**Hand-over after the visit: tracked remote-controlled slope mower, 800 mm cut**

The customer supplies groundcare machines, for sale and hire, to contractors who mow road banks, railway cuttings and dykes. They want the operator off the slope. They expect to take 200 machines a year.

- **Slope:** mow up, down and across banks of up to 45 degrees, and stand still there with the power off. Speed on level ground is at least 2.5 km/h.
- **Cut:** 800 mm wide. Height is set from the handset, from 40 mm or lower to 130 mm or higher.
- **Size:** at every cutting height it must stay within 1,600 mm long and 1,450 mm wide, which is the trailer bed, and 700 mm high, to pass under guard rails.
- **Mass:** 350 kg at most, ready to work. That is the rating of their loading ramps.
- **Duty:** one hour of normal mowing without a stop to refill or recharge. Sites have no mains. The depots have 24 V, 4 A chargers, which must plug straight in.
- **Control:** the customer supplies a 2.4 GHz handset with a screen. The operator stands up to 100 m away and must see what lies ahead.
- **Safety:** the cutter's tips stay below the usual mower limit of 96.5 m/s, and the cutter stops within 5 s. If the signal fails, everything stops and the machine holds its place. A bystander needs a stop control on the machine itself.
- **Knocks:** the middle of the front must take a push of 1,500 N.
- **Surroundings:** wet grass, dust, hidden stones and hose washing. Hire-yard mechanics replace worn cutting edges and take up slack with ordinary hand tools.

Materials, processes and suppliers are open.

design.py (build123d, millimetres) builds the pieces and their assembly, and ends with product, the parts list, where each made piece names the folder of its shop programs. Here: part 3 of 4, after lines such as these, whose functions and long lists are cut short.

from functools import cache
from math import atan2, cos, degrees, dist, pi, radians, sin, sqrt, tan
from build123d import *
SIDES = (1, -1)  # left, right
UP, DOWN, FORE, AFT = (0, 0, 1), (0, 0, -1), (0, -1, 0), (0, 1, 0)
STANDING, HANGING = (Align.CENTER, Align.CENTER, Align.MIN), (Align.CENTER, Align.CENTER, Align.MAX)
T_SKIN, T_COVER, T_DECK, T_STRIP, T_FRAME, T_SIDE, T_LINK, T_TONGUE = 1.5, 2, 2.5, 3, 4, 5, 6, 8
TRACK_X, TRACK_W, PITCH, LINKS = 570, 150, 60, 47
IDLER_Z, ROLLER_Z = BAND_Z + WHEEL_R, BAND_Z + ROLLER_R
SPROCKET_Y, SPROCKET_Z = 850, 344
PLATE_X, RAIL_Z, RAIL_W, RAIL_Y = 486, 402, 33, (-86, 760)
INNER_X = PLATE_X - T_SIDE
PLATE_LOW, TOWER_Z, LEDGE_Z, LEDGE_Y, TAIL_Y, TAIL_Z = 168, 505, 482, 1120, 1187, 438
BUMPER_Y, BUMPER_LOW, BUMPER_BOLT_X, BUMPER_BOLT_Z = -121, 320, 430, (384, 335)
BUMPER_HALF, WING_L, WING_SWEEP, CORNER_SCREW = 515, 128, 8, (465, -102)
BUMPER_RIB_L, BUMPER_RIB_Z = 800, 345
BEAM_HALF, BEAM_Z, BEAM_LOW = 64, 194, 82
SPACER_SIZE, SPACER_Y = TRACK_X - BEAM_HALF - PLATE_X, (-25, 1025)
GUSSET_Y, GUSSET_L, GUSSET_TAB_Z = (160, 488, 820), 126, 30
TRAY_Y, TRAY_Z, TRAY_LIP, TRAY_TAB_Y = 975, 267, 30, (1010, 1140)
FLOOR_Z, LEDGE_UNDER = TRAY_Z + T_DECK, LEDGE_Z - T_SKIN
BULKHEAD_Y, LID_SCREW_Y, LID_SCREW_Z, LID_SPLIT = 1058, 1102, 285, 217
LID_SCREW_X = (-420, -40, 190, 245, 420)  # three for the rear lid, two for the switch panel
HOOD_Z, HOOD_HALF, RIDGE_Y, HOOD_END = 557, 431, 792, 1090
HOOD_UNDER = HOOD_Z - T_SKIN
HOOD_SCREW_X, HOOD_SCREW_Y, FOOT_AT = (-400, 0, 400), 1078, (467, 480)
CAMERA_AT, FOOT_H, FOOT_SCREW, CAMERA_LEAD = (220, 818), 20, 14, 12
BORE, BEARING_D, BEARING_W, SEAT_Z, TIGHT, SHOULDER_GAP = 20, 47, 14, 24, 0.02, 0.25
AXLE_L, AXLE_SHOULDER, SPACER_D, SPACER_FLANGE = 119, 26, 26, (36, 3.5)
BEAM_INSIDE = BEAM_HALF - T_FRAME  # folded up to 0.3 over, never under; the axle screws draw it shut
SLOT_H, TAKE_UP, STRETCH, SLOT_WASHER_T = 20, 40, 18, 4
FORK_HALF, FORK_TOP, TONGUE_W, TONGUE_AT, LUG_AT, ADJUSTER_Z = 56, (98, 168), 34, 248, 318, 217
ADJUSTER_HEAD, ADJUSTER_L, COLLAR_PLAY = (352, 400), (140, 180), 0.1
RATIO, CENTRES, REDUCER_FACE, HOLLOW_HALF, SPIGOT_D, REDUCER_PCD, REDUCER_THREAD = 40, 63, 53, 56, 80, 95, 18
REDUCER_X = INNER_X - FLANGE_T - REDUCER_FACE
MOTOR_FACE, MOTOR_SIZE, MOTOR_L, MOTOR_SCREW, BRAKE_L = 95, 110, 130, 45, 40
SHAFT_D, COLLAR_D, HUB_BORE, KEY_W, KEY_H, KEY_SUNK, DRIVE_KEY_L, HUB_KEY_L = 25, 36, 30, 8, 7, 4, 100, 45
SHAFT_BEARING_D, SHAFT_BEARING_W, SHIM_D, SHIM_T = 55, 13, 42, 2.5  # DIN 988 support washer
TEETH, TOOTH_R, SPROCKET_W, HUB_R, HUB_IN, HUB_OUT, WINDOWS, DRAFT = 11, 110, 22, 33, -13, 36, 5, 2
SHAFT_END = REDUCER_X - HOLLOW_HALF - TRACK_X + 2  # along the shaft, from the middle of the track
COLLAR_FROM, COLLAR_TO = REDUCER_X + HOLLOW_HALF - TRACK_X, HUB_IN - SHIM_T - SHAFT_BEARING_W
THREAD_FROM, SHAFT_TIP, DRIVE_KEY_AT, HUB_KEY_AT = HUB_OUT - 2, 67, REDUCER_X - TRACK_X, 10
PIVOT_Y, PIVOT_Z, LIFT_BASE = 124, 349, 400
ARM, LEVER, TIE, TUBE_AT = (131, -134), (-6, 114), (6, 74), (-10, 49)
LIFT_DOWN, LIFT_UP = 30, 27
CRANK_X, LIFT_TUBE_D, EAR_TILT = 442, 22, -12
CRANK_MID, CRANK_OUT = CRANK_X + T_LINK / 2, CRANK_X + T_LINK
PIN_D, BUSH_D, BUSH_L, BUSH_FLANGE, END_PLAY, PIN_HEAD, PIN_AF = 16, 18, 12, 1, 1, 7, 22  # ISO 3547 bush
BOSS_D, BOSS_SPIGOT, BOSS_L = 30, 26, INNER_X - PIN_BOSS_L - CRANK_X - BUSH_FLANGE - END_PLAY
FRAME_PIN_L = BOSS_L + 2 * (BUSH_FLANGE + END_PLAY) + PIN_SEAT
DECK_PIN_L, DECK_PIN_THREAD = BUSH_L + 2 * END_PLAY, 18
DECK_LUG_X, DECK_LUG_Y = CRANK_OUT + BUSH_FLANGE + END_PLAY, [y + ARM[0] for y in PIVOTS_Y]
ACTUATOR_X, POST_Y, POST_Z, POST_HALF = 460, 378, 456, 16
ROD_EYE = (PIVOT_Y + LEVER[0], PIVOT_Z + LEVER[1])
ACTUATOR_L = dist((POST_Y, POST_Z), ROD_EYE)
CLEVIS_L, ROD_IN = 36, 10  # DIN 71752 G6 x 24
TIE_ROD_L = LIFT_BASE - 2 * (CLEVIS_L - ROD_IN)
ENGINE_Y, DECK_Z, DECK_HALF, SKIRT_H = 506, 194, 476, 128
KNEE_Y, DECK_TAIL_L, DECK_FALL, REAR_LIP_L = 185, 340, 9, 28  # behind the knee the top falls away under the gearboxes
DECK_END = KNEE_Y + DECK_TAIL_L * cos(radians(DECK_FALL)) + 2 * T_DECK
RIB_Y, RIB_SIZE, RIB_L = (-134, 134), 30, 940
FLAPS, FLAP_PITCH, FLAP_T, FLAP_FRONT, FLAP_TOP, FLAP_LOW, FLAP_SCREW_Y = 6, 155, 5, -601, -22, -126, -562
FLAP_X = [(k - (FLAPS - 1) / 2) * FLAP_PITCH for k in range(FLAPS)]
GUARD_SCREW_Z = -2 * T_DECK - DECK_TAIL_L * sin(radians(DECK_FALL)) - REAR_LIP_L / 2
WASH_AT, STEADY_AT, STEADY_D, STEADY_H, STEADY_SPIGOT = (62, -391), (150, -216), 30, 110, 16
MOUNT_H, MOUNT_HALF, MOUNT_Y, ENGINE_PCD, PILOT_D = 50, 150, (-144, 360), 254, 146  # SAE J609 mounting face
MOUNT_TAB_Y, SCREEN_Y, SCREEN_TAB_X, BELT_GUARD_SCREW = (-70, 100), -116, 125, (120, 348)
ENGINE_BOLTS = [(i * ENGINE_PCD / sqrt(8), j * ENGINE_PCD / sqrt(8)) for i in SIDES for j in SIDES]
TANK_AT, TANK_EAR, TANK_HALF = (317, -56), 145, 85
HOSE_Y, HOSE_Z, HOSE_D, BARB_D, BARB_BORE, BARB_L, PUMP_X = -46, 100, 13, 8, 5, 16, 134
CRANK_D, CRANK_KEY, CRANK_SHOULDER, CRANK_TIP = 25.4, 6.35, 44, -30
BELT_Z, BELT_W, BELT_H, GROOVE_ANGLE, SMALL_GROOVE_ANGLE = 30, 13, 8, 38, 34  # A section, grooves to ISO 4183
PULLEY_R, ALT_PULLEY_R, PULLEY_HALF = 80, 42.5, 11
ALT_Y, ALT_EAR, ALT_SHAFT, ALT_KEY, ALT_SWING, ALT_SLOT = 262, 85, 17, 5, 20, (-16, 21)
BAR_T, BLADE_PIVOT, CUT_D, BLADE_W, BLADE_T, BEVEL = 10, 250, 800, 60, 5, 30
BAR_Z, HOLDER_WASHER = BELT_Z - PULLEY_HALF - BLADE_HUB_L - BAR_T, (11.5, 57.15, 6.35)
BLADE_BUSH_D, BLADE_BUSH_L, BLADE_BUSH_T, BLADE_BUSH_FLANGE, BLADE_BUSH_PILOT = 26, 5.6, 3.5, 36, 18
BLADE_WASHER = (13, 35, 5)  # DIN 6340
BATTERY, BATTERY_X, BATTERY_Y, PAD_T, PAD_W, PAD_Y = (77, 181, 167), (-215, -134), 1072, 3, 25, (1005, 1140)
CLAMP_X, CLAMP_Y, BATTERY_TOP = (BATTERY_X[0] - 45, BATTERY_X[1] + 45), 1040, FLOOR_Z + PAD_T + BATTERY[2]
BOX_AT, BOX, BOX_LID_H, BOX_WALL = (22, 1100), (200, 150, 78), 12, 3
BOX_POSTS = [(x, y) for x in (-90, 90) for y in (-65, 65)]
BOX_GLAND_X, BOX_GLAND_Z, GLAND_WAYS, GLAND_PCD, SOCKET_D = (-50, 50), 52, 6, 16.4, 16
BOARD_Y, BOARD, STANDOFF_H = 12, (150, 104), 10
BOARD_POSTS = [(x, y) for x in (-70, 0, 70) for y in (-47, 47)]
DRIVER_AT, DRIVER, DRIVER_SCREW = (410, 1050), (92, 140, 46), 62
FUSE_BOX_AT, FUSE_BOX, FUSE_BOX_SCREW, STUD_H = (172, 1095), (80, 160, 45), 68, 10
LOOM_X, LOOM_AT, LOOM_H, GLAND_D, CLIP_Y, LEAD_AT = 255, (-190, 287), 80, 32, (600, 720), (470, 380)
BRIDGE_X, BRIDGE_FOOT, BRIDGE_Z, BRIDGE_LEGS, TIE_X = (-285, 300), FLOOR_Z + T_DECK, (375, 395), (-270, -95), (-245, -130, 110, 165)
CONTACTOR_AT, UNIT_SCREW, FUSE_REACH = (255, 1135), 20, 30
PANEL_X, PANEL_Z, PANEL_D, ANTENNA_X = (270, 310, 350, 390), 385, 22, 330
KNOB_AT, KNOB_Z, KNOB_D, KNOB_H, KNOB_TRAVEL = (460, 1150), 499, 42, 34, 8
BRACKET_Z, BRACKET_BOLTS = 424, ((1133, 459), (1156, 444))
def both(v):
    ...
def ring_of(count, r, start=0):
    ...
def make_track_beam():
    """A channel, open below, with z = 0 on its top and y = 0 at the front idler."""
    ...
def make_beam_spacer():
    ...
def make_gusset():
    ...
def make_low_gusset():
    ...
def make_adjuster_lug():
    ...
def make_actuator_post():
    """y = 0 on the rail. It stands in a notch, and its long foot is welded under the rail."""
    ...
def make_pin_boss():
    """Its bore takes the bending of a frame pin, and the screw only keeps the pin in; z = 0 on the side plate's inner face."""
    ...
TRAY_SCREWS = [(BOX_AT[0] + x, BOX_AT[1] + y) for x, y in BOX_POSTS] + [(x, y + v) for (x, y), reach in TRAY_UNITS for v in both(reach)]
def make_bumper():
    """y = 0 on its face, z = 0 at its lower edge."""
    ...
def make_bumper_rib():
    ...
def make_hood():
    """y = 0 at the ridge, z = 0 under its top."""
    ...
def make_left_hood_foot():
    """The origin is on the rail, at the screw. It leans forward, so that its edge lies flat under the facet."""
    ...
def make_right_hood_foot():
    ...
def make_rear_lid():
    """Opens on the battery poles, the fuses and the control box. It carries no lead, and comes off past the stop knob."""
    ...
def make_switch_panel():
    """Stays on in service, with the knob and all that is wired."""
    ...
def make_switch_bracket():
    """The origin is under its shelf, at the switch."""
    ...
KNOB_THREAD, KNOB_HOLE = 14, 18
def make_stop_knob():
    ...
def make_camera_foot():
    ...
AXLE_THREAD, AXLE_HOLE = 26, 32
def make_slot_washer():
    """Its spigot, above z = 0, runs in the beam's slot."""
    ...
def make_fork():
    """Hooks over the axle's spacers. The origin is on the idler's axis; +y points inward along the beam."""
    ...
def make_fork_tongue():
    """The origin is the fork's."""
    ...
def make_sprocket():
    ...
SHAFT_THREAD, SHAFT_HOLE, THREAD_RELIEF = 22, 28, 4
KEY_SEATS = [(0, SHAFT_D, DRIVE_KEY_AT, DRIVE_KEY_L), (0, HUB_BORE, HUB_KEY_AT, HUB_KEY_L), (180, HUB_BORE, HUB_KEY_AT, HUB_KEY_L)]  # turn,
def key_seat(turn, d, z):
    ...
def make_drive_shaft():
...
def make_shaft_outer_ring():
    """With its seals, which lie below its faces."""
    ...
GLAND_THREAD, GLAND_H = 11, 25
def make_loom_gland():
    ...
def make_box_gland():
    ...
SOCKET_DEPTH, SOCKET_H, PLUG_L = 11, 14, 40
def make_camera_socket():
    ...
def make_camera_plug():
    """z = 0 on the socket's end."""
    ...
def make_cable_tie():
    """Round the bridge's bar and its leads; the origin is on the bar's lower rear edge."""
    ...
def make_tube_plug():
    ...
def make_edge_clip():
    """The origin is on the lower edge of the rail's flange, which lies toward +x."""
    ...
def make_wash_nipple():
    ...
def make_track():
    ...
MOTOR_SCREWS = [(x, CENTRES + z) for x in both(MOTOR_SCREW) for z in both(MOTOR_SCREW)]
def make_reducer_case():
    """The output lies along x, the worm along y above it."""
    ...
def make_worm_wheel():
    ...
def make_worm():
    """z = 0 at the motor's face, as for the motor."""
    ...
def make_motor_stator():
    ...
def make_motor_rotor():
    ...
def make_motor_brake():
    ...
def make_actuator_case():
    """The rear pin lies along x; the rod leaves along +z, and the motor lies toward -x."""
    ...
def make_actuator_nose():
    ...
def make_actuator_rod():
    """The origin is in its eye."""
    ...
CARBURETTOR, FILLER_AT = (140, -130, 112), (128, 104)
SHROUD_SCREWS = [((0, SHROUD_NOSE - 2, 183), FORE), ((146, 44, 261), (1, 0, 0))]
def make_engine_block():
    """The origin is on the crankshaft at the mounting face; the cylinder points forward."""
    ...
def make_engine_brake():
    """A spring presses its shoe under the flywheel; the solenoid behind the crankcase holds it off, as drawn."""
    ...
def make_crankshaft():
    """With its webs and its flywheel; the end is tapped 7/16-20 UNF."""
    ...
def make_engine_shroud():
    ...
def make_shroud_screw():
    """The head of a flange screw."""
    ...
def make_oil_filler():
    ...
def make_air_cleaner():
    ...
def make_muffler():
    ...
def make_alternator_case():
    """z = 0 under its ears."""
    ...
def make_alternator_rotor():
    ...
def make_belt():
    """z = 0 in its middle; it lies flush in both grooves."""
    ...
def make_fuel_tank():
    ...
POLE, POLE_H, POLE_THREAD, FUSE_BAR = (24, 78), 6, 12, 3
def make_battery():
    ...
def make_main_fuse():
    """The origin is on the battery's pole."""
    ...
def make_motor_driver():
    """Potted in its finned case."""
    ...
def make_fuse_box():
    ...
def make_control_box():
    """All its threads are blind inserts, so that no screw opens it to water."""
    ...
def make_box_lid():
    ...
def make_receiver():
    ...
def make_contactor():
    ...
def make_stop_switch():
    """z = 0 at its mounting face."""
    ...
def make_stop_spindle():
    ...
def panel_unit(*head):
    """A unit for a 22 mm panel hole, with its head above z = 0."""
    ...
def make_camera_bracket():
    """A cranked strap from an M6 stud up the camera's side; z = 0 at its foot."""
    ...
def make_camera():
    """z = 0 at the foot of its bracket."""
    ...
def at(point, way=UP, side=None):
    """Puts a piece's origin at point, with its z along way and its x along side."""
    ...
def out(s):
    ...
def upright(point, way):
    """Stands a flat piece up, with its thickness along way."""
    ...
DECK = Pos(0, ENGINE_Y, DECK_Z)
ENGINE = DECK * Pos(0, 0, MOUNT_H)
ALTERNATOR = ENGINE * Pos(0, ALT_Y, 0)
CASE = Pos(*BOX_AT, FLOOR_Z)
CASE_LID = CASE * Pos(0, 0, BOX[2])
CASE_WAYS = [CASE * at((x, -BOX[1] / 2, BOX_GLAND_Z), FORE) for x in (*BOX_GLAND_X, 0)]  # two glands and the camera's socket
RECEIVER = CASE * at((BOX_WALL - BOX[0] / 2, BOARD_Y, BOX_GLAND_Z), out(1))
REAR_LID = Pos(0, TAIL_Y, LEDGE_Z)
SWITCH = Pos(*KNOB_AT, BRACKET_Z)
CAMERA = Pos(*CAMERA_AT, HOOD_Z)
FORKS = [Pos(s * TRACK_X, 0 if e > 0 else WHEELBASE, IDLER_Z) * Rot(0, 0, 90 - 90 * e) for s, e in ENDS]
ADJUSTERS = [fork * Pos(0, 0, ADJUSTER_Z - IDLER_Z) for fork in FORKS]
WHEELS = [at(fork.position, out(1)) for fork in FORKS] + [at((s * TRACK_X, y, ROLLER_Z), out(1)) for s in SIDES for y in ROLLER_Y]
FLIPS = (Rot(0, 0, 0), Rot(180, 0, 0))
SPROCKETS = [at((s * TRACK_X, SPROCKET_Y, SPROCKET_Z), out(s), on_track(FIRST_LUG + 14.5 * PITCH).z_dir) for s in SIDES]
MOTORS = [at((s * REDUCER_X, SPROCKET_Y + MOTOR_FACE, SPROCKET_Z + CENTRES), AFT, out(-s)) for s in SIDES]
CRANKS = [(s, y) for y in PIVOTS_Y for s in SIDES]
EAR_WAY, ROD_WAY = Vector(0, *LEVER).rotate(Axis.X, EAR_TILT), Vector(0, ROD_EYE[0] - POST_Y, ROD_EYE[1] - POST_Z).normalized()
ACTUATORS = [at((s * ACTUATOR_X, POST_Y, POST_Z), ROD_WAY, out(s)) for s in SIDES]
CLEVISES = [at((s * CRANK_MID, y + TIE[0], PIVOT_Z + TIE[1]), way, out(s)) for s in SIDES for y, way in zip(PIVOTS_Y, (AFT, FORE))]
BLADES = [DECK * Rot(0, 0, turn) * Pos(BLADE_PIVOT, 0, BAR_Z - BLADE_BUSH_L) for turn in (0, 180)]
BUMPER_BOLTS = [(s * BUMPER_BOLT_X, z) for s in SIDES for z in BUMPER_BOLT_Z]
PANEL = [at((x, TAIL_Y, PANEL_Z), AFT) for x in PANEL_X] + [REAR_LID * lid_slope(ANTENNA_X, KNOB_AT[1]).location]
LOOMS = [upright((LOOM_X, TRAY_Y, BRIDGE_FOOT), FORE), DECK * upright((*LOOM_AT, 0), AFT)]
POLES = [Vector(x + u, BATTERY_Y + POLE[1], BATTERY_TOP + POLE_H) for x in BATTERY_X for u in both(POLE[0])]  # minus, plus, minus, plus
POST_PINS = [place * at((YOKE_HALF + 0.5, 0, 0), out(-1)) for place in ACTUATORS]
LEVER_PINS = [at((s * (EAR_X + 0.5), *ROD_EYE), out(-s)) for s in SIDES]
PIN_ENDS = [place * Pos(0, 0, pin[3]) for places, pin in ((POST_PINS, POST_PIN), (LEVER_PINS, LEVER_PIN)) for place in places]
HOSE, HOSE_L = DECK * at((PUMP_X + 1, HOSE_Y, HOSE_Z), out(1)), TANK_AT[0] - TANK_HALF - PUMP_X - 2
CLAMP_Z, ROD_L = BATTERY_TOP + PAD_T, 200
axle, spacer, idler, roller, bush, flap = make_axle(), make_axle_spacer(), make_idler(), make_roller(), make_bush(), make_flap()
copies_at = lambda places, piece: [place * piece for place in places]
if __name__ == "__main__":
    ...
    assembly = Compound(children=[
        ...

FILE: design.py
        *copies_at([at((s * (PLATE_X + SPACER_SIZE / 2), sum(SPACER_Y) / 2, BEAM_Z - SPACER_SIZE / 2), AFT) for s in SIDES], make_beam_spacer()),  # Beam spacer
        *copies_at([Pos(s * TRACK_X, 0, BEAM_Z) for s in SIDES], make_track_beam()),  # Track beam
        *copies_at([at((s * PLATE_X, GUSSET_Y[0] + s * T_FRAME / 2, BEAM_Z), (0, -s, 0), out(s)) for s in SIDES], make_low_gusset()),  # Low gusset
        *copies_at([at((s * PLATE_X, y + s * T_FRAME / 2, BEAM_Z), (0, -s, 0), out(s)) for s in SIDES for y in GUSSET_Y[1:]], make_gusset()),  # Gusset
        *copies_at([fork * upright((0, LUG_AT, BEAM_Z - IDLER_Z), AFT) for fork in FORKS], make_adjuster_lug()),  # Adjuster lug
        *copies_at([upright((s * ACTUATOR_X - T_LINK / 2, POST_Y, RAIL_Z), out(1)) for s in SIDES], make_actuator_post()),  # Actuator post
        *copies_at([at((s * INNER_X, y, PIVOT_Z), out(s)) for s, y in CRANKS], make_pin_boss()),  # Pin boss
        *copies_at([at((s * FOOT_AT[0], FOOT_AT[1], RAIL_Z - T_SIDE), DOWN) for s in SIDES], clinch_nut(6)),  # Rail nut
        *copies_at([at((x, y, z), DOWN) for y, z, row in ((HOOD_SCREW_Y, HOOD_UNDER - T_COVER, HOOD_SCREW_X), (LID_SCREW_Y, LEDGE_UNDER - T_COVER, LID_SCREW_X)) for x in row], clinch_nut(6)),  # Bulkhead nut
        *copies_at([at((x, TAIL_Y - T_SKIN - T_DECK, LID_SCREW_Z), FORE) for x in LID_SCREW_X] + [at((x, CLAMP_Y, TRAY_Z), DOWN) for x in CLAMP_X], clinch_nut(6)),  # Tray nut
        Pos(0, BUMPER_Y, BUMPER_LOW) * make_bumper(),  # Bumper-1
        at((0, BUMPER_Y + T_FRAME + SPACER_SIZE / 2, BUMPER_RIB_Z), out(1)) * make_bumper_rib(),  # Bumper rib-1
        *copies_at([at((x, BUMPER_Y, z), FORE) for x, z in BUMPER_BOLTS], ring(*WASHER[10])),  # Bumper washer
        *copies_at([at((x, BUMPER_Y - WASHER[10][2], z), FORE) for x, z in BUMPER_BOLTS], bolt(10, 25)),  # Bumper bolt
        *copies_at([at((x, BUMPER_Y + T_FRAME + T_SIDE, z), AFT) for x, z in BUMPER_BOLTS], nyloc(10)),  # Bumper nut
        *copies_at([Pos(x, CORNER_SCREW[1], RAIL_Z) for x in both(CORNER_SCREW[0])], button_screw(6, 8)),  # Corner screw

        *copies_at([Pos(s * TRACK_X, 0, 0) for s in SIDES], make_track()),  # Track
        *copies_at(WHEELS[:4], idler),  # Idler
        *copies_at(WHEELS[4:], roller),  # Roller
        *copies_at(WHEELS, axle),  # Axle
        *copies_at([wheel * flip * Pos(0, 0, SEAT_Z) for wheel in WHEELS for flip in FLIPS], ring(BORE, 28.6, BEARING_W)),  # Bearing inner ring
        *copies_at([wheel * flip * Pos(0, 0, SEAT_Z) for wheel in WHEELS for flip in FLIPS], ring(28.7, BEARING_D, BEARING_W)),  # Bearing outer ring
        *copies_at([wheel * flip * at((0, 0, BEAM_INSIDE - SPACER_FLANGE[1]), DOWN) for wheel in WHEELS for flip in FLIPS], spacer),  # Axle spacer
        *copies_at([wheel * flip * Pos(0, 0, BEAM_HALF) for wheel in WHEELS[4:] for flip in FLIPS], cap_screw(12, 25)),  # Roller screw
        *copies_at([wheel * flip * at((0, 0, BEAM_HALF), DOWN) for wheel in WHEELS[:4] for flip in FLIPS], make_slot_washer()),  # Slot washer
        *copies_at([wheel * flip * Pos(0, 0, BEAM_HALF + SLOT_WASHER_T) for wheel in WHEELS[:4] for flip in FLIPS], bolt(12, 30)),  # Idler bolt
        *copies_at(FORKS, make_fork()),  # Fork
        *copies_at(FORKS, make_fork_tongue()),  # Fork tongue
        *copies_at([place * at((0, TONGUE_AT - T_TONGUE, 0), FORE) for place in ADJUSTERS], nut(12, 10, 19)),  # Tongue nut
        *copies_at([place * at((0, ADJUSTER_HEAD[0], 0), AFT) for place in ADJUSTERS[::2]], bolt(12, ADJUSTER_L[0])),  # Front adjuster
        *copies_at([place * at((0, ADJUSTER_HEAD[1], 0), AFT) for place in ADJUSTERS[1::2]], bolt(12, ADJUSTER_L[1])),  # Rear adjuster
        *copies_at([place * at((0, y, 0), way) for place in ADJUSTERS for y, way in ((LUG_AT - COLLAR_PLAY, FORE), (LUG_AT + T_TONGUE + COLLAR_PLAY, AFT))], nut(12)),  # Adjuster nut

        *copies_at([at((s * INNER_X, SPROCKET_Y, SPROCKET_Z), out(s)) for s in SIDES], make_bearing_housing()),  # Bearing housing
        *copies_at([Pos(s * REDUCER_X, SPROCKET_Y, SPROCKET_Z) for s in SIDES], make_reducer_case()),  # Reducer case
        *copies_at([place * Pos(0, 0, REDUCER_X - TRACK_X) for place in SPROCKETS], make_worm_wheel()),  # Worm wheel
        *copies_at(MOTORS, make_worm()),  # Worm
        *copies_at(MOTORS, make_motor_stator()),  # Motor stator
        *copies_at(MOTORS, make_motor_rotor()),  # Motor rotor
        *copies_at([place * Pos(0, 0, MOTOR_L) for place in MOTORS], make_motor_brake()),  # Motor brake
        *copies_at([place * Pos(x, z - CENTRES, 10) for place in MOTORS for x, z in MOTOR_SCREWS], cap_screw(6, 20)),  # Motor screw
        *copies_at([at((s * PLATE_X, SPROCKET_Y + y, SPROCKET_Z + z), out(s)) for s in SIDES for y, z in ring_of(4, REDUCER_PCD / 2)], bolt(8, 30)),  # Reducer bolt
        *copies_at(SPROCKETS, make_drive_shaft()),  # Drive shaft
        *copies_at([place * Pos(0, 0, COLLAR_TO) for place in SPROCKETS], make_shaft_inner_ring()),  # Shaft inner ring
        *copies_at([place * Pos(0, 0, COLLAR_TO) for place in SPROCKETS], make_shaft_outer_ring()),  # Shaft outer ring
        *copies_at([place * Pos(0, 0, HUB_IN - SHIM_T) for place in SPROCKETS], ring(HUB_BORE + 0.1, SHIM_D, SHIM_T)),  # Support washer

        *copies_at([place * key_seat(*KEY_SEATS[0][:3]) for place in SPROCKETS], key(KEY_W, KEY_H, DRIVE_KEY_L)),  # Drive key
        *copies_at([place * key_seat(*seat[:3]) for place in SPROCKETS for seat in KEY_SEATS[1:]], key(KEY_W, KEY_H, HUB_KEY_L)),  # Hub key
        *copies_at([place * at((0, 0, SHAFT_END - 2), DOWN) for place in SPROCKETS], make_shaft_end_washer()),  # Shaft end washer
        *copies_at([place * at((0, 0, SHAFT_END - 2 - T_LINK), DOWN) for place in SPROCKETS], bolt(10, 25)),  # Shaft end bolt
        *copies_at(SPROCKETS, make_sprocket()),  # Sprocket
        *copies_at([place * Pos(0, 0, HUB_OUT) for place in SPROCKETS], make_hub_washer()),  # Hub washer
        *copies_at([place * Pos(0, 0, HUB_OUT + T_FRAME) for place in SPROCKETS], ring(*WASHER[16])),  # Sprocket washer
        *copies_at([place * Pos(0, 0, HUB_OUT + T_FRAME + WASHER[16][2]) for place in SPROCKETS], nyloc(16)),  # Sprocket nut

        *copies_at([at((s * CRANK_MID - T_LINK / 2, y, PIVOT_Z), out(1)) for s, y in CRANKS[:2]], make_front_crank()),  # Front crank
        *copies_at([at((s * CRANK_MID - T_LINK / 2, y, PIVOT_Z), out(1)) for s, y in CRANKS[2:]], make_rear_crank()),  # Rear crank
        at((0, PIVOT_Y + TUBE_AT[0], PIVOT_Z + TUBE_AT[1]), out(1)) * make_lift_tube(),  # Lift tube-1
        *copies_at([at((s * CRANK_OUT, PIVOT_Y + TUBE_AT[0], PIVOT_Z + TUBE_AT[1]), out(s)) for s in SIDES], make_tube_plug()),  # Tube plug
        *copies_at([at((s * CRANK_OUT, *ROD_EYE), EAR_WAY, out(s)) for s in SIDES], make_lever_ear()),  # Lever ear
        *copies_at([at((s * CRANK_X, y, PIVOT_Z), out(s)) for s, y in CRANKS], make_crank_boss()),  # Crank boss
        *copies_at([at((s * x, y, PIVOT_Z), out(s * e)) for s, y in CRANKS for x, e in ((CRANK_X, 1), (CRANK_X + BOSS_L, -1))], bush),  # Pivot bush
        *copies_at([at((s * CRANK_OUT, y + ARM[0], PIVOT_Z + ARM[1]), out(-s)) for s, y in CRANKS], bush),  # Arm bush
        *copies_at([at((s * (CRANK_X - BUSH_FLANGE - END_PLAY), y, PIVOT_Z), out(s)) for s, y in CRANKS], make_frame_pin()),  # Frame pin
        *copies_at([at((s * PLATE_X, y, PIVOT_Z), out(s)) for s, y in CRANKS], button_screw(10, 20)),  # Pivot screw
        *copies_at([at((s * (DECK_LUG_X - DECK_PIN_L), y + ARM[0], PIVOT_Z + ARM[1]), out(s)) for s, y in CRANKS], make_deck_pin()),  # Deck pin
        *copies_at([place * Pos(0, 0, CLEVIS_L - ROD_IN) for place in CLEVISES[::2]], make_tie_rod()),  # Tie rod
        *copies_at(CLEVISES, make_clevis()),  # Clevis
        *copies_at([place * Pos(0, 0, CLEVIS_L) for place in CLEVISES], nut(6, 3)),  # Clevis nut
        *copies_at([place * at((6, 0, 0), out(1)) for place in CLEVISES], make_clevis_pin()),  # Clevis pin
        *copies_at([place * at((-6.8, 0, 0), out(1)) for place in CLEVISES], make_e_clip()),  # Clevis clip
        *copies_at(ACTUATORS, make_actuator_case()),  # Actuator case
        *copies_at(ACTUATORS, make_actuator_nose()),  # Actuator nose
        *copies_at([place * Pos(0, 0, ACTUATOR_L) for place in ACTUATORS], make_actuator_rod()),  # Actuator rod
        *copies_at(POST_PINS, make_post_pin()),  # Post pin
        *copies_at(LEVER_PINS, make_lever_pin()),  # Lever pin
        *copies_at(PIN_ENDS, ring(*WASHER[6])),  # Pin washer
        *copies_at([place * Pos(0, 0, WASHER[6][2]) for place in PIN_ENDS], nyloc(6)),  # Pin nut

        DECK * make_deck_shell(),  # Deck shell-1
        DECK * make_deck_nose(),  # Deck nose-1
        DECK * Pos(0, KNEE_Y, -2 * T_DECK) * Rot(-DECK_FALL, 0, 0) * Pos(0, 0, 2 * T_DECK) * make_deck_tail(),  # Deck tail-1
        *copies_at([DECK * at((0, y, -T_DECK), out(-1 if y > 0 else 1), (0, y, 0)) for y in RIB_Y], make_deck_rib()),  # Deck rib
        *copies_at([upright((s * DECK_LUG_X, y + ARM[0], DECK_Z), out(s)) for s, y in CRANKS], make_deck_lug()),  # Deck lug
        *copies_at([at((s * (DECK_LUG_X + T_LINK), y + ARM[0], PIVOT_Z + ARM[1]), out(s)) for s, y in CRANKS], nut(10, 8, 17)),  # Lug nut
        DECK * make_engine_mount(),  # Engine mount-1
        DECK * upright((0, SCREEN_Y, 0), AFT) * make_belt_screen(),  # Belt screen-1
        *copies_at([ENGINE * at((x, BELT_GUARD_SCREW[1], -T_FRAME), DOWN) for x in both(BELT_GUARD_SCREW[0])], clinch_nut(6)),  # Mount nut
        ENGINE * Pos(0, MOUNT_Y[1], 0) * make_belt_guard(),  # Belt guard-1
        *copies_at([ENGINE * Pos(x, BELT_GUARD_SCREW[1], T_COVER) for x in both(BELT_GUARD_SCREW[0])], bolt(6, 12)),  # Belt guard bolt
        DECK * Pos(*STEADY_AT, 0) * make_steady_post(),  # Steady post-1
        DECK * Pos(0, FLAP_SCREW_Y, FLAP_TOP) * make_flap_bar(),  # Flap bar-1
        *copies_at([DECK * at((x, y, -T_DECK), DOWN) for x, y in TANK_BOLTS], clinch_nut(6)),  # Deck nut
        *copies_at([DECK * at((x, DECK_END - T_DECK, GUARD_SCREW_Z), FORE) for x in FLAP_X], clinch_nut(6)),  # Tail nut
        *copies_at([DECK * Pos(x, y, 0) for x, y in HATCH_BOLTS], clinch_nut(6)),  # Hatch nut
        DECK * at((0, 0, -T_DECK), DOWN) * make_belt_hatch(),  # Belt hatch-1
        *copies_at([DECK * at((x, y, -2 * T_DECK), DOWN) for x, y in HATCH_BOLTS], bolt(6, 12)),  # Hatch bolt
        *copies_at([DECK * Pos(x, FLAP_SCREW_Y, FLAP_TOP) for x in FLAP_X], flap),  # Flap
        DECK * upright((0, DECK_END, GUARD_SCREW_Z), AFT) * make_rear_guard(),  # Rear guard-1
        *copies_at([DECK * at((0, FLAP_SCREW_Y, FLAP_TOP - FLAP_T), DOWN), DECK * upright((0, DECK_END + FLAP_T, GUARD_SCREW_Z), AFT)], make_clamp_strip()),  # Clamp strip
        *copies_at([DECK * at((x, FLAP_SCREW_Y, FLAP_TOP - FLAP_T - T_STRIP), DOWN) for x in FLAP_X], bolt(6, 16)),  # Flap bolt
        *copies_at([DECK * at((x, DECK_END + FLAP_T + T_STRIP, GUARD_SCREW_Z), AFT) for x in FLAP_X], bolt(6, 16)),  # Guard bolt
        DECK * Pos(*WASH_AT, 0) * make_wash_nipple(),  # Wash nipple-1
        DECK * at((*WASH_AT, -T_DECK), DOWN) * nut(10),  # Nipple nut-1
        ENGINE * make_engine_block(),  # Engine block-1
        ENGINE * make_engine_shroud(),  # Engine shroud-1
        *copies_at([ENGINE * at(*place) for place in SHROUD_SCREWS], make_shroud_screw()),  # Shroud screw
        ENGINE * make_air_cleaner(),  # Air cleaner-1
        ENGINE * Pos(*FILLER_AT, 0) * make_oil_filler(),  # Oil filler-1
        ENGINE * make_muffler(),  # Muffler-1
        ENGINE * make_engine_brake(),  # Engine brake-1
        ENGINE * make_crankshaft(),  # Crankshaft-1
        *copies_at([ENGINE * at((x, y, -T_FRAME), DOWN) for x, y in ENGINE_BOLTS], bolt(10, 25)),  # Engine bolt
        DECK * Pos(*STEADY_AT, STEADY_H + 6) * bolt(8, 20),  # Steady bolt-1
        DECK * Pos((CRANK_D - CRANK_KEY) / 2, 0, (CRANK_TIP + CRANK_SHOULDER) / 2) * key(CRANK_KEY, CRANK_KEY, 64),  # Crank key-1
        DECK * Pos(0, 0, BELT_Z) * make_engine_pulley(),  # Engine pulley-1
        DECK * Pos(0, 0, BAR_Z + BAR_T) * make_blade_hub(),  # Blade hub-1
        DECK * Pos(0, 0, BAR_Z) * make_blade_bar(),  # Blade bar-1
        DECK * at((0, 0, BAR_Z), DOWN) * ring(*HOLDER_WASHER),  # Holder washer-1
        DECK * at((0, 0, BAR_Z - HOLDER_WASHER[2]), DOWN) * bolt(11.11, 114.3, 15.9, 7.1),  # Holder screw-1
        *copies_at([place * Pos(0, 0, 0.2) for place in BLADES], make_blade()),  # Blade
        *copies_at(BLADES, make_blade_bush()),  # Blade bush
        *copies_at([place * at((0, 0, -BLADE_BUSH_T), DOWN) for place in BLADES], make_blade_bolt()),  # Blade bolt
        *copies_at([place * Pos(0, 0, BLADE_BUSH_L + BAR_T) for place in BLADES], ring(*BLADE_WASHER)),  # Blade washer
        *copies_at([place * Pos(0, 0, BLADE_BUSH_L + BAR_T + BLADE_WASHER[2]) for place in BLADES], nyloc(12)),  # Blade nut
        ALTERNATOR * make_alternator_case(),  # Alternator case-1
        ALTERNATOR * make_alternator_rotor(),  # Alternator rotor-1
        DECK * Pos((ALT_SHAFT - ALT_KEY) / 2, ALT_Y, (BELT_Z - PULLEY_HALF + 1 + CRANK_SHOULDER) / 2) * key(ALT_KEY, ALT_KEY, 20),  # Alternator key-1
        DECK * Pos(0, ALT_Y, BELT_Z) * make_alternator_pulley(),  # Alternator pulley-1
        DECK * at((0, ALT_Y, BELT_Z - PULLEY_HALF), DOWN) * ring(*WASHER[12]),  # Pulley washer-1
        DECK * at((0, ALT_Y, BELT_Z - PULLEY_HALF - WASHER[12][2]), DOWN) * nut(12, 6),  # Pulley nut-1
        DECK * Pos(0, 0, BELT_Z) * make_belt(),  # Belt-1
        *copies_at([ALTERNATOR * Pos(s * ALT_EAR, 0, 16) for s in SIDES], bolt(8, 35)),  # Alternator bolt
        *copies_at([ALTERNATOR * at((s * ALT_EAR, 0, -T_FRAME), DOWN) for s in SIDES], ring(*WASHER[8])),  # Alternator washer
        *copies_at([ALTERNATOR * at((s * ALT_EAR, 0, -T_FRAME - WASHER[8][2]), DOWN) for s in SIDES], nyloc(8)),  # Alternator nut
        DECK * Pos(*TANK_AT, 0) * make_fuel_tank(),  # Fuel tank-1
        *copies_at([DECK * Pos(x, y, 6) for x, y in TANK_BOLTS], bolt(6, 16)),  # Tank bolt
        HOSE * ring(BARB_D - 0.5, HOSE_D, HOSE_L),  # Fuel hose-1
        *copies_at([HOSE * Pos(0, 0, z) for z in (3, HOSE_L - 11)], ring(HOSE_D - 0.6, HOSE_D + 1, 8)),  # Hose clip

        upright((0, TRAY_Y, BRIDGE_FOOT), FORE) * make_harness_bridge(),  # Harness bridge-1
        LOOMS[1] * make_loom_bracket(),  # Loom bracket-1
        *copies_at([place * Pos(0, LOOM_H, T_FRAME) for place in LOOMS], make_loom_gland()),  # Loom gland
        *copies_at([place * at((0, LOOM_H, 0), DOWN) for place in LOOMS] + [way * at((0, 0, -BOX_WALL), DOWN) for way in CASE_WAYS[:2]], nut(GLAND_D, 5, 38)),  # Gland nut
        *copies_at([Pos(x, TRAY_Y, BRIDGE_Z[0]) for x in TIE_X], make_cable_tie()),  # Cable tie
        *copies_at([at((s * (PLATE_X - RAIL_W), y, RAIL_Z - T_SIDE), UP, out(s)) for s in SIDES for y in CLIP_Y], make_edge_clip()),  # Edge clip
        *copies_at([Pos(sum(BATTERY_X) / 2, y, z) for y, z in ((PAD_Y[0], FLOOR_Z), (PAD_Y[1], FLOOR_Z), (CLAMP_Y, BATTERY_TOP))], make_battery_pad()),  # Battery pad
        *copies_at([Pos(x, BATTERY_Y, FLOOR_Z + PAD_T) for x in BATTERY_X], make_battery()),  # Battery
        Pos(sum(CLAMP_X) / 2, CLAMP_Y, CLAMP_Z) * make_battery_clamp(),  # Battery clamp-1
        *copies_at([Pos(x, CLAMP_Y, CLAMP_Z + T_DECK + 12) for x in CLAMP_X], Cylinder(3, ROD_L, align=HANGING)),  # Battery rod
        *copies_at([Pos(x, CLAMP_Y, CLAMP_Z + T_DECK) for x in CLAMP_X], nyloc(6)),  # Battery nut
        Pos(POLES[3]) * make_main_fuse(),  # Main fuse-1
        *copies_at([*map(Pos, POLES[:3]), Pos(POLES[3]) * Pos(0, 0, FUSE_BAR)], button_screw(5, 10)),  # Pole screw
        CASE * make_control_box(),  # Control box-1
        *copies_at(CASE_WAYS[:2], make_box_gland()),  # Box gland
        CASE_WAYS[2] * make_camera_socket(),  # Camera socket-1
        CASE_WAYS[2] * at((0, 0, -BOX_WALL), DOWN) * nut(SOCKET_D, 4, 20),  # Socket nut-1
        CASE_WAYS[2] * Pos(0, 0, SOCKET_H) * make_camera_plug(),  # Camera plug-1
        CASE * Pos(0, BOARD_Y, STANDOFF_H) * make_control_board(),  # Control board-1
        *copies_at([CASE * Pos(x, BOARD_Y + y, STANDOFF_H + BOARD_T) for x, y in BOARD_POSTS], button_screw(3, 8)),  # Board screw
        RECEIVER * make_receiver(),  # Receiver-1
        CASE_LID * make_box_lid(),  # Box lid-1
        *copies_at([CASE_LID * Pos(x, y, BOX_LID_H) for x, y in BOX_POSTS], button_screw(4, 20)),  # Box lid screw
        *copies_at([Pos(s * DRIVER_AT[0], DRIVER_AT[1], FLOOR_Z) for s in SIDES], make_motor_driver()),  # Motor driver
        Pos(*FUSE_BOX_AT, FLOOR_Z) * make_fuse_box(),  # Fuse box-1
        Pos(*CONTACTOR_AT, FLOOR_Z) * make_contactor(),  # Contactor-1
        *copies_at([at((x, y, TRAY_Z), DOWN) for x, y in TRAY_SCREWS], button_screw(5, 10)),  # Tray screw
        SWITCH * make_switch_bracket(),  # Switch bracket-1
        *copies_at([at((PLATE_X, y, z), out(1)) for y, z in BRACKET_BOLTS], bolt(6, 12)),  # Bracket bolt
        *copies_at([at((INNER_X - T_STRIP, y, z), out(-1)) for y, z in BRACKET_BOLTS], clinch_nut(6)),  # Bracket nut
        SWITCH * make_stop_switch(),  # Stop switch-1
        SWITCH * make_stop_spindle(),  # Stop spindle-1
        *copies_at([SWITCH * Pos(0, y, T_STRIP) for y in both(UNIT_SCREW)], button_screw(5, 10)),  # Switch screw
        Pos(*KNOB_AT, KNOB_Z) * make_stop_knob(),  # Stop knob-1
        REAR_LID * make_rear_lid(),  # Rear lid-1
        REAR_LID * make_switch_panel(),  # Switch panel-1
        *copies_at([Pos(x, LID_SCREW_Y, LEDGE_Z) for x in LID_SCREW_X] + [at((x, TAIL_Y, LID_SCREW_Z), AFT) for x in LID_SCREW_X], button_screw(6, 10)),  # Lid screw
        PANEL[0] * panel_unit((13, 0), (13, 2), (9, 2), (9, 4), (0, 4)),  # Main switch-1
        PANEL[1] * panel_unit((14.5, 0), (14.5, 5), (0, 5)),  # Battery gauge-1
        PANEL[2] * panel_unit((13, 0), (13, 2), (7, 5), (0, 5)),  # Generator lamp-1
        PANEL[3] * panel_unit((14, 0), (14, 5), (8, 5), (8, -10), (0, -10)),  # Charging socket-1
        PANEL[4] * panel_unit((24, 0), (24, 8), (16, 18), (0, 18)),  # Antenna-1
        *copies_at([place * at((0, 0, -T_SKIN), DOWN) for place in PANEL], nut(PANEL_D, 4, 26)),  # Panel nut

        Pos(0, RIDGE_Y, HOOD_UNDER) * make_hood(),  # Hood-1
        Pos(FOOT_AT[0], FOOT_AT[1], RAIL_Z) * make_left_hood_foot(),  # Left hood foot-1
        Pos(-FOOT_AT[0], FOOT_AT[1], RAIL_Z) * make_right_hood_foot(),  # Right hood foot-1
        *copies_at([Pos(x, HOOD_SCREW_Y, HOOD_Z) for x in HOOD_SCREW_X] + [Pos(s * FOOT_AT[0], FOOT_AT[1], RAIL_Z + T_DECK) for s in SIDES], ring(6.4, 18, 1.6)),  # Hood washer
        *copies_at([Pos(x, HOOD_SCREW_Y, HOOD_Z + 1.6) for x in HOOD_SCREW_X] + [Pos(s * FOOT_AT[0], FOOT_AT[1], RAIL_Z + T_DECK + 1.6) for s in SIDES], bolt(6, 12)),  # Hood bolt
        CAMERA * make_camera_foot(),  # Camera foot-1
        *copies_at([CAMERA * at((x, 0, -T_SKIN), DOWN) for x in both(FOOT_SCREW)], tapping_screw(4.2, 13)),  # Camera screw
        CAMERA * Pos(0, 0, FOOT_H) * make_insert(),  # Camera insert-1
        CAMERA * Pos(0, 0, FOOT_H) * make_camera_bracket(),  # Camera bracket-1
        CAMERA * Pos(0, 0, FOOT_H) * make_camera(),  # Camera-1
    ])

    def n(name, *numbers):
        """Copies of a piece by their numbers."""
        return [f"{name}-{k}" for k in numbers or (1,)]

    def first(name, count):
        return n(name, *range(1, count + 1))

    def nth(name, k, each=2):
        """The k-th set of a piece's copies."""
        return n(name, *range((k - 1) * each + 1, k * each + 1))

    def made(name, material, finish, **more):
        return {name: {"folder": name.lower().replace(" ", "_"), "material": material, "finish": finish, **more}}

    def bought(what, *names, **more):
        return {name: {"bought": what, **more} for name in names}

    def locked(what, *names, **more):
        """Screws for tapped holes and clinch nuts, patched to DIN 267-28 against the engine's shaking."""
        return bought(f"{what} with locking patch", *names, **more)

    def thread(d, pitch, a, b, male=False):
        a, b = ((0, 0, v) if isinstance(v, (int, float)) else v for v in (a, b))
        return {"male": male, "d": d, "pitch": pitch, "from": list(a), "to": list(b)}

    def unit_threads(reach):
        return [thread(5, 0.8, (0, y, 0), (0, y, 12)) for y in both(reach)]

    def put(copies, way=UP, travel=60, *more):
        """One step; with more moves, a path from its place outward."""
        moves = [[round(v, 3) for v in Vector(w) * t] for w, t in zip((way, *more[::2]), (travel, *more[1::2]))]
        return {"put": copies, "path": moves} if more else {"put": copies, "from": list(way), "travel": travel}

    def group(name, base, *steps):
        return {"group": name, "steps": [{"put": base}, *steps]}

    def hinge(name, on, point, axis=out(1), **more):
        return {"name": name, "type": "hinge", "on": on, "moves": name, "at": list(point), "axis": list(axis), **more}

    def slide(name, on, point, axis, low, high, **more):
        return {"name": name, "type": "slide", "on": on, "moves": name, "at": list(point), "axis": list(axis), "range": [low, high], **more}

    def joined(kind, base, *copies):
        return [[copy, base, kind] for copy in copies]

    def stroke(angle):
        eye = Vector(0, *LEVER).rotate(Axis.X, angle) + Vector(0, PIVOT_Y, PIVOT_Z)
        return round((eye - Vector(0, POST_Y, POST_Z)).length - ACTUATOR_L, 1)

    # "Blackened" pieces are plated with black zinc, and "paint" on sheet and castings is powder
    PAINT, BLACK, ZINC, BLACK_ZINC, RUBBER = "#2b2932 paint", "#1d1d20 paint", "zinc steel", "blackened steel", "#2c2c2e rubber"
    S235, S355, DC01, C45, FREE = "mild steel S235", "structural steel S355", "steel DC01", "steel C45", "free-cutting steel 11SMnPb30"
    THE_ENGINE = ("single-cylinder vertical-shaft petrol engine 452 cc, 29 N m, governed to 2250 rpm, with oil pump, fuel pump, 24 V starter, shielded muffler "
                  "and a spring-applied flywheel brake of 8 N m with a 24 V release")
    THE_REDUCER, THE_MOTOR = "worm gearbox reducer NMRV063 40:1", "brushless motor 24 V 1200 W 3000 rpm with Hall sensors and 24 V spring brake of 8 N m"
    THE_ACTUATOR, THE_ALTERNATOR = "linear actuator 24 V 1500 N, 110 mm stroke, self-locking, with limit switches", "alternator 28 V 70 A with regulator"
    THE_DISCONNECT = "push-pull emergency disconnect switch 48 V 250 A, latching, with a second positive-break contact of 10 A"
    THE_CAMERA = "camera 12 V 2 W with video transmitter, on a bracket with an M6 stud"
    PANEL_THREAD = [thread(PANEL_D, 1, 0, -14, True)]

    pieces = {}
    for name in ("Cross tube", "Tray", "Bulkhead", "Track beam", "Low gusset", "Gusset", "Harness bridge", "Deck shell", "Deck nose", "Deck tail", "Deck rib",
                 "Deck lug", "Engine mount", "Belt screen", "Belt guard", "Belt hatch", "Loom bracket", "Switch bracket", "Battery clamp", "Left hood foot",
                 "Right hood foot"):
        pieces |= made(name, S235, PAINT)
    for name in ("Left side plate", "Right side plate", "Beam spacer", "Adjuster lug", "Actuator post", "Pin boss", "Bumper rib"):
        pieces |= made(name, S355, PAINT)
    for name in ("Fork", "Lift tube", "Clamp strip", "Blade hub"):
        pieces |= made(name, S235, BLACK)
    for name in ("Fork tongue", "Lever ear", "Shaft end washer", "Blade bar"):
        pieces |= made(name, S355, BLACK)
    for name in ("Hood", "Rear lid"):
        pieces |= made(name, DC01, PAINT)
    for name in ("Front crank", "Rear crank", "Crank boss"):
        pieces |= made(name, S355, "#34353f paint")
    for name, (*_, journal, d, long) in {"Deck pin": DECK_PIN, "Post pin": POST_PIN, "Lever pin": LEVER_PIN}.items():
        pieces |= made(name, C45, ZINC, threads=[thread(d, {6: 1, 10: 1.5}[d], journal + RELIEF[d][1], journal + long, True)])

    for entry in (
        made("Bumper", S355, PAINT, threads=[thread(6, 1, *[(x, CORNER_SCREW[1] - BUMPER_Y, RAIL_Z - BUMPER_LOW - z) for z in (0, T_FRAME)]) for x in both(CORNER_SCREW[0])]),
        made("Steady post", S235, PAINT, threads=[thread(8, 1.25, STEADY_H, STEADY_H - STEADY_THREAD)]),
        made("Flap bar", S235, PAINT, threads=[thread(6, 1, (x, 0, 0), (x, 0, T_LINK)) for x in FLAP_X]),
        made("Idler", "cast iron", BLACK), made("Roller", "cast iron", BLACK), made("Sprocket", "cast steel", BLACK), made("Bearing housing", "cast iron", BLACK),
        made("Axle", C45, ZINC, threads=[thread(12, 1.75, s * AXLE_L / 2, s * (AXLE_L / 2 - AXLE_THREAD)) for s in SIDES]),
        made("Axle spacer", FREE, BLACK_ZINC), made("Slot washer", FREE, ZINC), made("Hub washer", S235, "#8c8070 paint"),
        made("Drive shaft", "alloy steel 42CrMo4", BLACK_ZINC, threads=[thread(16, 2, THREAD_FROM + THREAD_RELIEF, SHAFT_TIP, True),
            thread(10, 1.5, SHAFT_END, SHAFT_END + SHAFT_THREAD)]),
        made("Frame pin", C45, ZINC, threads=[thread(10, 1.5, FRAME_PIN_L, FRAME_PIN_L - FRAME_PIN_THREAD)]),
        made("Tie rod", S235, ZINC, threads=[thread(6, 1, 0, TIE_ROD_THREAD, True), thread(6, 1, TIE_ROD_L - TIE_ROD_THREAD, TIE_ROD_L, True)]),
        made("Engine pulley", C45, ZINC), made("Alternator pulley", C45, ZINC),
        made("Blade bush", "case-hardening steel 16MnCr5", "blackened steel"), made("Blade", "wear steel 450 HB", BLACK),
        made("Flap", "rubber NR", RUBBER), made("Rear guard", "rubber NR", RUBBER),  # with a fabric ply, and squeezed a tenth by their strips
        made("Battery pad", "rubber NR", RUBBER),
        made("Switch panel", DC01, "#f2c21b paint"),  # the yellow ground of the red knob
        made("Stop knob", "aluminium 6061-T6", "#c4161c paint", threads=[thread(6, 1, 0, KNOB_THREAD)]),
        made("Camera foot", "PA12", "#2a2a2c plastic"),
        made("Control board", "FR4", "green plastic"),

        bought("rubber track 150 x 60 x 47 with steel cords and core bars", "Track", finish="#3a3a3c rubber", material="rubber NR", grams=13000),
        bought(THE_REDUCER, "Reducer case", finish=BLACK, material="aluminium A380", grams=3700,
               threads=[thread(8, 1.25, (s * REDUCER_FACE, y, z), (s * (REDUCER_FACE - REDUCER_THREAD), y, z)) for s in SIDES for y, z in ring_of(4, REDUCER_PCD / 2)]
               + [thread(6, 1, (x, MOTOR_FACE, z), (x, MOTOR_FACE - 12, z)) for x, z in MOTOR_SCREWS]),
        bought(THE_REDUCER, "Worm wheel", finish="bronze", material="phosphor bronze", grams=1900),
        bought(THE_REDUCER, "Worm", finish="steel", material="case-hardening steel 16MnCr5", grams=550),
        bought(THE_MOTOR, "Motor stator", finish=BLACK, material="aluminium 6063-T6", grams=3000),
        bought(THE_MOTOR, "Motor rotor", finish="steel", material=C45, grams=1400),
        bought(THE_MOTOR, "Motor brake", finish=ZINC, material=S235, grams=900),
        bought(THE_ACTUATOR, "Actuator case", finish="aluminium", material="aluminium 6063-T6", grams=900),
        bought(THE_ACTUATOR, "Actuator nose", finish="#45464d plastic", material="PA6-GF30", grams=15),
        bought(THE_ACTUATOR, "Actuator rod", finish="stainless steel", material="stainless steel 304", grams=150),
        bought(THE_ENGINE, "Engine block", finish="aluminium", material="aluminium A380", grams=17000,
            threads=[thread(10, 1.5, (x, y, 0), (x, y, 24)) for x, y in ENGINE_BOLTS]),
        bought(THE_ENGINE, "Crankshaft", finish="steel", material="ductile iron", grams=9500,
            threads=[thread(11.11, 1.27, CRANK_TIP - MOUNT_H, CRANK_TIP - MOUNT_H + 36)]),
        bought(THE_ENGINE, "Engine shroud", finish="#47474d plastic", material="PP-GF30", grams=1200),
        bought(THE_ENGINE, "Air cleaner", finish="#3b3b41 plastic", material="PP-GF30", grams=600),
        bought(THE_ENGINE, "Shroud screw", finish=ZINC, material="bolt steel 23MnB4"),
        bought(THE_ENGINE, "Oil filler", finish="black plastic", material="PA6-GF30", grams=60),
        bought(THE_ENGINE, "Muffler", finish="blackened steel", material=DC01, grams=2000),
        bought(THE_ENGINE, "Engine brake", finish=ZINC, material=S235, grams=600),
        bought(THE_ALTERNATOR, "Alternator case", finish=BLACK, material="aluminium A380", grams=2700),
        bought(THE_ALTERNATOR, "Alternator rotor", finish="steel", material=C45, grams=1900,
            threads=[thread(12, 1.75, BELT_Z - PULLEY_HALF - MOUNT_H + 1, BELT_Z - PULLEY_HALF - MOUNT_H - 11, True)]),
        bought("cogged V-belt AX34, 13 x 8, 864 mm inside", "Belt", finish="black rubber", material="rubber CR", grams=90),
        bought("petrol tank 5 L with roll-over vent, weighted pick-up and steel-bushed feet", "Fuel tank", finish="black plastic", material="HDPE", grams=700),
        bought("fuel hose 7.5 x 13, DIN 73379", "Fuel hose", finish="black rubber", material="rubber NBR"),
        bought("spring band hose clip 13 mm", "Hose clip", finish=ZINC, material="spring steel"),
        bought("sealed lead battery 12 V 20 Ah", "Battery", finish="dark grey plastic", material="ABS", grams=5900,
               threads=[thread(5, 0.8, *[(x, POLE[1], BATTERY[2] + POLE_H - z) for z in (0, POLE_THREAD)]) for x in both(POLE[0])]),
        bought("potted brushless motor driver 24 V 60 A, 120 A peak, IP67, with 80 A fuse, precharge and hill hold", "Motor driver", finish="aluminium",
               material="aluminium 6063-T6", grams=900, threads=unit_threads(DRIVER_SCREW)),
        bought("polycarbonate enclosure 200 x 150 x 90, IP66, base", "Control box", finish="grey plastic", material="PC V0",
               threads=[thread(d, pitch, (x, y, a), (x, y, b)) for x, y in BOX_POSTS for d, pitch, a, b in ((5, 0.8, 0, 12), (4, 0.7, BOX[2], BOX[2] - 12))]
               + [thread(3, 0.5, (x, BOARD_Y + y, STANDOFF_H), (x, BOARD_Y + y, 2)) for x, y in BOARD_POSTS]),
        bought("polycarbonate enclosure 200 x 150 x 90, IP66, lid with gasket", "Box lid", finish="grey plastic", material="PC V0"),
        bought("radio receiver 2.4 GHz 5 V with failsafe", "Receiver", finish="black plastic", material="ABS", grams=20),
        bought("sealed contactor 24 V 250 A, coil 8 W", "Contactor", finish="black plastic", material="PBT-GF30 V0", grams=550, threads=unit_threads(UNIT_SCREW)),
        bought("battery terminal fuse 200 A 58 V with bar and cover", "Main fuse", finish="red plastic", material="PBT-GF30 V0", grams=90),
        bought("sealed fuse box 32 V with a minus bar and ways of 200, 100, 20 and 5 A", "Fuse box", finish="black plastic", material="PBT-GF30 V0", grams=450,
               threads=unit_threads(FUSE_BOX_SCREW)),
        bought(THE_DISCONNECT, "Stop switch", finish="black plastic", material="PBT-GF30 V0", grams=400,
            threads=[thread(5, 0.8, (0, y, 0), (0, y, -12)) for y in both(UNIT_SCREW)]),
        bought(THE_DISCONNECT, "Stop spindle", finish="stainless steel", material="stainless steel 303", grams=70,
            threads=[thread(6, 1, KNOB_Z - BRACKET_Z, KNOB_Z - BRACKET_Z + 11, True)]),
        bought("latching push switch 22 mm, 24 V 20 A, IP67", "Main switch", finish="stainless steel", grams=45, threads=PANEL_THREAD),
        bought("battery gauge 22 mm, 24 V 0.3 W", "Battery gauge", finish="black plastic", grams=20, threads=PANEL_THREAD),
        bought("panel indicator lamp 22 mm, filament 24 V 3 W", "Generator lamp", finish="red plastic", grams=15, threads=PANEL_THREAD),
        bought("charging socket 22 mm, 30 V 5 A, with cap", "Charging socket", finish="black plastic", grams=25, threads=PANEL_THREAD),
        bought("puck antenna 2.4 GHz", "Antenna", finish="black plastic", grams=60, threads=PANEL_THREAD),
        bought("panel nut M22 x 1", "Panel nut", finish="nickel", material="brass C360", threads=[thread(PANEL_D, 1, 0, 4)]),
        bought(THE_CAMERA, "Camera", finish="black plastic", material="ABS", grams=25),
        bought(THE_CAMERA, "Camera bracket", finish=BLACK_ZINC, material=DC01, threads=[thread(6, 1, 0, -10, True)]),
        bought("keyed panel socket M12, 4 poles, IP67, for an M16 hole", "Camera socket", finish="nickel", material="brass C360", grams=20,
               threads=[thread(SOCKET_D, 1.5, 0, -SOCKET_DEPTH, True), thread(12, 1, SOCKET_H - 8, SOCKET_H, True)]),
        bought("lock nut M16 x 1.5", "Socket nut", finish="nickel", material="brass C360", threads=[thread(SOCKET_D, 1.5, 0, 4)]),
        bought("keyed cable plug M12, 4 poles, IP67", "Camera plug", finish="black plastic", material="PA6", threads=[thread(12, 1, 0, -8)]),
        bought("deck wash nipple M10", "Wash nipple", finish=ZINC, material=FREE, threads=[thread(10, 1.5, 0, -13, True)]),
        bought("split cable gland M32 x 1.5 with an insert for three leads", "Loom gland", finish="black plastic", material="PA6",
               threads=[thread(GLAND_D, 1.5, 0, -GLAND_THREAD, True)]),
        bought("split cable gland M32 x 1.5, IP66, with an insert for six leads", "Box gland", finish="black plastic", material="PA6",
               threads=[thread(GLAND_D, 1.5, 0, -GLAND_THREAD, True)]),
        bought("lock nut M32 x 1.5", "Gland nut", finish="black plastic", material="PA6", threads=[thread(GLAND_D, 1.5, 0, 5)]),
        bought("cable tie 4.8 x 160", "Cable tie", finish="black plastic", material="PA6", flexible=True),
        bought("edge clip with cable tie, for 5 mm plate", "Edge clip", finish="black plastic", material="PA6"),
        bought("ribbed plug for 22 mm tube", "Tube plug", finish="black rubber", material="TPE"),
        bought("flanged plain bearing ISO 3547, 16 x 18 x 12", "Pivot bush", "Arm bush", finish="bronze", material="phosphor bronze"),
        bought("clevis DIN 71752 G6 x 24", "Clevis", finish=ZINC, material=FREE, threads=[thread(6, 1, CLEVIS_L, CLEVIS_L - 12)]),
        bought("grooved clevis pin 6 x 12", "Clevis pin", finish=ZINC, material=FREE),
        bought("DIN6799 5", "Clevis clip", flexible=True),
        bought(f"key DIN 6885 A 8 x 7 x {DRIVE_KEY_L}", "Drive key", finish="steel", material=C45),
        bought(f"key DIN 6885 A 8 x 7 x {HUB_KEY_L}", "Hub key", finish="steel", material=C45),
        bought("support washer DIN 988 S 30 x 42 x 2.5", "Support washer", finish="steel", material="spring steel"),
        bought("key DIN 6885 A 5 x 5 x 20", "Alternator key", finish="steel", material=C45),
        bought("key 1/4 x 1/4 x 2 1/2 inch, round ends", "Crank key", finish="steel", material=C45),
        bought("hexagon screw 7/16-20 UNF x 4 1/2, grade 8", "Holder screw", finish=ZINC, material="bolt steel 23MnB4", threads=[thread(11.11, 1.27, -70, -114.3, True)]),
        bought("hardened blade washer 7/16 x 2 1/4 x 1/4 inch", "Holder washer", finish=ZINC, material=C45),
        bought("hardened washer DIN 6340, 13 x 35 x 5", "Blade washer", finish=ZINC, material=C45),
        bought("washer ISO 7093 M6", "Hood washer", finish=ZINC, material=S235),
        bought("weld nut DIN 929 M12", "Tongue nut", finish=BLACK, material="cold-heading steel C10C", threads=[thread(12, 1.75, 0, 10)]),
        bought("weld nut DIN 929 M10", "Lug nut", finish=PAINT, material="cold-heading steel C10C", threads=[thread(10, 1.5, 0, 8)]),
        bought("sealed ball bearing 6204-2RS C3, 20 x 47 x 14", "Bearing inner ring", "Bearing outer ring", finish="steel", material="bearing steel 100Cr6"),
        bought("sealed ball bearing 6006-2RS, 30 x 55 x 13", "Shaft inner ring", "Shaft outer ring", finish="steel", material="bearing steel 100Cr6"),
        bought("CLINCH M6", "Rail nut", "Bulkhead nut", "Tray nut", "Deck nut", "Tail nut", "Mount nut", "Hatch nut", "Bracket nut"),
        bought("TAPPING 4.2x13", "Camera screw"), bought("INSERT M6x10", "Camera insert"), bought(f"ROD M6x{ROD_L}", "Battery rod"),
        bought("ISO4017 M8x35", "Alternator bolt"), bought("ISO4017 M10x25", "Bumper bolt", "Shaft end bolt"), bought("ISO7380 M4x20", "Box lid screw"),
        bought("ISO10642 M12x40 of class 10.9", "Blade bolt"),
        bought(f"ISO4017 M12x{ADJUSTER_L[0]}", "Front adjuster", finish=BLACK_ZINC), bought(f"ISO4017 M12x{ADJUSTER_L[1]}", "Rear adjuster", finish=BLACK_ZINC),
        locked("ISO4017 M6x16", "Flap bolt", "Guard bolt", "Tank bolt"), locked("ISO4017 M6x12", "Bracket bolt", "Hood bolt", "Hatch bolt", "Belt guard bolt"),
        locked("ISO4017 M8x20", "Steady bolt"), locked("ISO4017 M8x30", "Reducer bolt"), locked("ISO4017 M10x25", "Engine bolt"), locked("ISO4017 M12x30", "Idler bolt"),
        locked("ISO4762 M12x25", "Roller screw", finish=BLACK_ZINC), locked("ISO4762 M6x20", "Motor screw"), locked("ISO7380 M10x20", "Pivot screw", finish=BLACK_ZINC),
        locked("ISO7380 M6x10", "Lid screw"), locked("ISO7380 M5x10", "Tray screw", "Switch screw", "Pole screw"), locked("ISO7380 M6x8", "Corner screw"),
        locked("ISO7380 M3x8", "Board screw"),
        bought("ISO7040 M6", "Battery nut", "Pin nut"), bought("ISO7040 M8", "Alternator nut"),
        bought("ISO7040 M10", "Bumper nut"), bought("ISO7040 M12", "Blade nut"), bought("ISO7040 M16", "Sprocket nut"),
        bought("ISO4032 M10", "Nipple nut"), bought("ISO4032 M12", "Adjuster nut"), bought("ISO4035 M6", "Clevis nut"), bought("ISO4035 M12", "Pulley nut"),
        bought("ISO7089 M6", "Pin washer"), bought("ISO7089 M8", "Alternator washer"), bought("ISO7089 M10", "Bumper washer"),
        bought("ISO7089 M12", "Pulley washer"), bought("ISO7089 M16", "Sprocket washer"),
    ):
        pieces |= entry

    PLATES = ("Left side plate-1", "Right side plate-1")
    ENGINE_PARTS = ["Engine block-1", "Engine shroud-1", *first("Shroud screw", 2), "Air cleaner-1", "Oil filler-1", "Muffler-1", "Engine brake-1"]
    PANEL_UNITS = ["Main switch-1", "Battery gauge-1", "Generator lamp-1", "Charging socket-1", "Antenna-1"]
    BULKHEAD_NUTS, TRAY_NUTS = first("Bulkhead nut", len(HOOD_SCREW_X + LID_SCREW_X)), first("Tray nut", len(LID_SCREW_X + CLAMP_X))
    LIP_NUTS, ROD_NUTS = TRAY_NUTS[:-2], TRAY_NUTS[-2:]
    bodies, joints, loops, couples, stops, joins, drives = {"frame": [PLATES[0]]}, [], [], [], [], [], []
    frame_steps, gear_steps, drive_steps, lift_steps, link_steps = [], [], [], [], []

    # Lift and cutter. All welds are MAG fillets, stitched on the thin sheet.
    bodies["lift"] = [*first("Front crank", 2), "Lift tube-1", *first("Tube plug", 2), *first("Lever ear", 2), *first("Crank boss", 2), *first("Pivot bush", 4),
                      *first("Arm bush", 2), *first("Lever pin", 2), *n("Pin washer", 3, 4), *n("Pin nut", 3, 4)]
    bodies["deck"] = [
        "Deck shell-1", "Deck nose-1", "Deck tail-1", *first("Deck rib", 2), *first("Deck lug", 4), *first("Lug nut", 4), *first("Deck pin", 4), "Engine mount-1",
        "Steady post-1", "Flap bar-1", *first("Deck nut", 4), *first("Tail nut", FLAPS), *first("Flap", FLAPS), "Rear guard-1", *first("Clamp strip", 2),
        *first("Flap bolt", FLAPS), *first("Guard bolt", FLAPS), "Wash nipple-1", "Nipple nut-1", "Belt hatch-1", *first("Hatch nut", 4), *first("Hatch bolt", 4),
        *ENGINE_PARTS, *first("Engine bolt", 4), "Steady bolt-1", "Belt screen-1", "Belt guard-1", *first("Mount nut", 2), *first("Belt guard bolt", 2),
        "Alternator case-1", "Belt-1", *first("Alternator bolt", 2), *first("Alternator washer", 2), *first("Alternator nut", 2),
        "Fuel tank-1", *first("Tank bolt", 4), "Fuel hose-1", *first("Hose clip", 2), "Loom bracket-1", "Loom gland-2", "Gland nut-2"]
    bodies["cutter"] = ["Crankshaft-1", "Crank key-1", "Engine pulley-1", "Blade hub-1", "Blade bar-1", "Holder washer-1", "Holder screw-1", *first("Blade bush", 2),
                        *first("Blade bolt", 2), *first("Blade washer", 2), *first("Blade nut", 2)]
    bodies["alternator"] = ["Alternator rotor-1", "Alternator key-1", "Alternator pulley-1", "Pulley washer-1", "Pulley nut-1"]
    bodies["stop knob"] = ["Stop spindle-1", "Stop knob-1"]
    joints += [
        hinge("lift", "frame", (0, PIVOT_Y, PIVOT_Z), range=[-LIFT_DOWN, LIFT_UP]),
        hinge("deck", "lift", (0, PIVOT_Y + ARM[0], PIVOT_Z + ARM[1]), range=[-LIFT_UP, LIFT_DOWN]),
        hinge("cutter", "deck", DECK.position, DOWN),  # one way only, clockwise from above
        hinge("alternator", "deck", ALTERNATOR.position, DOWN),
        slide("stop knob", "frame", SWITCH.position, UP, -KNOB_TRAVEL, 0, holds_by=["Stop switch-1", "Stop spindle-1"])]
    stops += [{"joint": "stop knob", "at": end, "between": ["Stop spindle-1", "Stop switch-1"]} for end in (-KNOB_TRAVEL, 0)]
    couples.append({"follows": "alternator", "drive": "cutter", "between": ["Alternator pulley-1", "Engine pulley-1"], "belt": "Belt-1"})
    drives.append({"joint": "cutter", "by": ["Engine block-1", "Crankshaft-1"], "rated": 26, "peak": 29, "speed": 2250 * 6, "brake": True})
    for k, place in enumerate(BLADES, 1):
        bodies[f"blade {k}"] = n("Blade", k)
        joints.append(hinge(f"blade {k}", "cutter", place.position, UP, holds_by="load"))
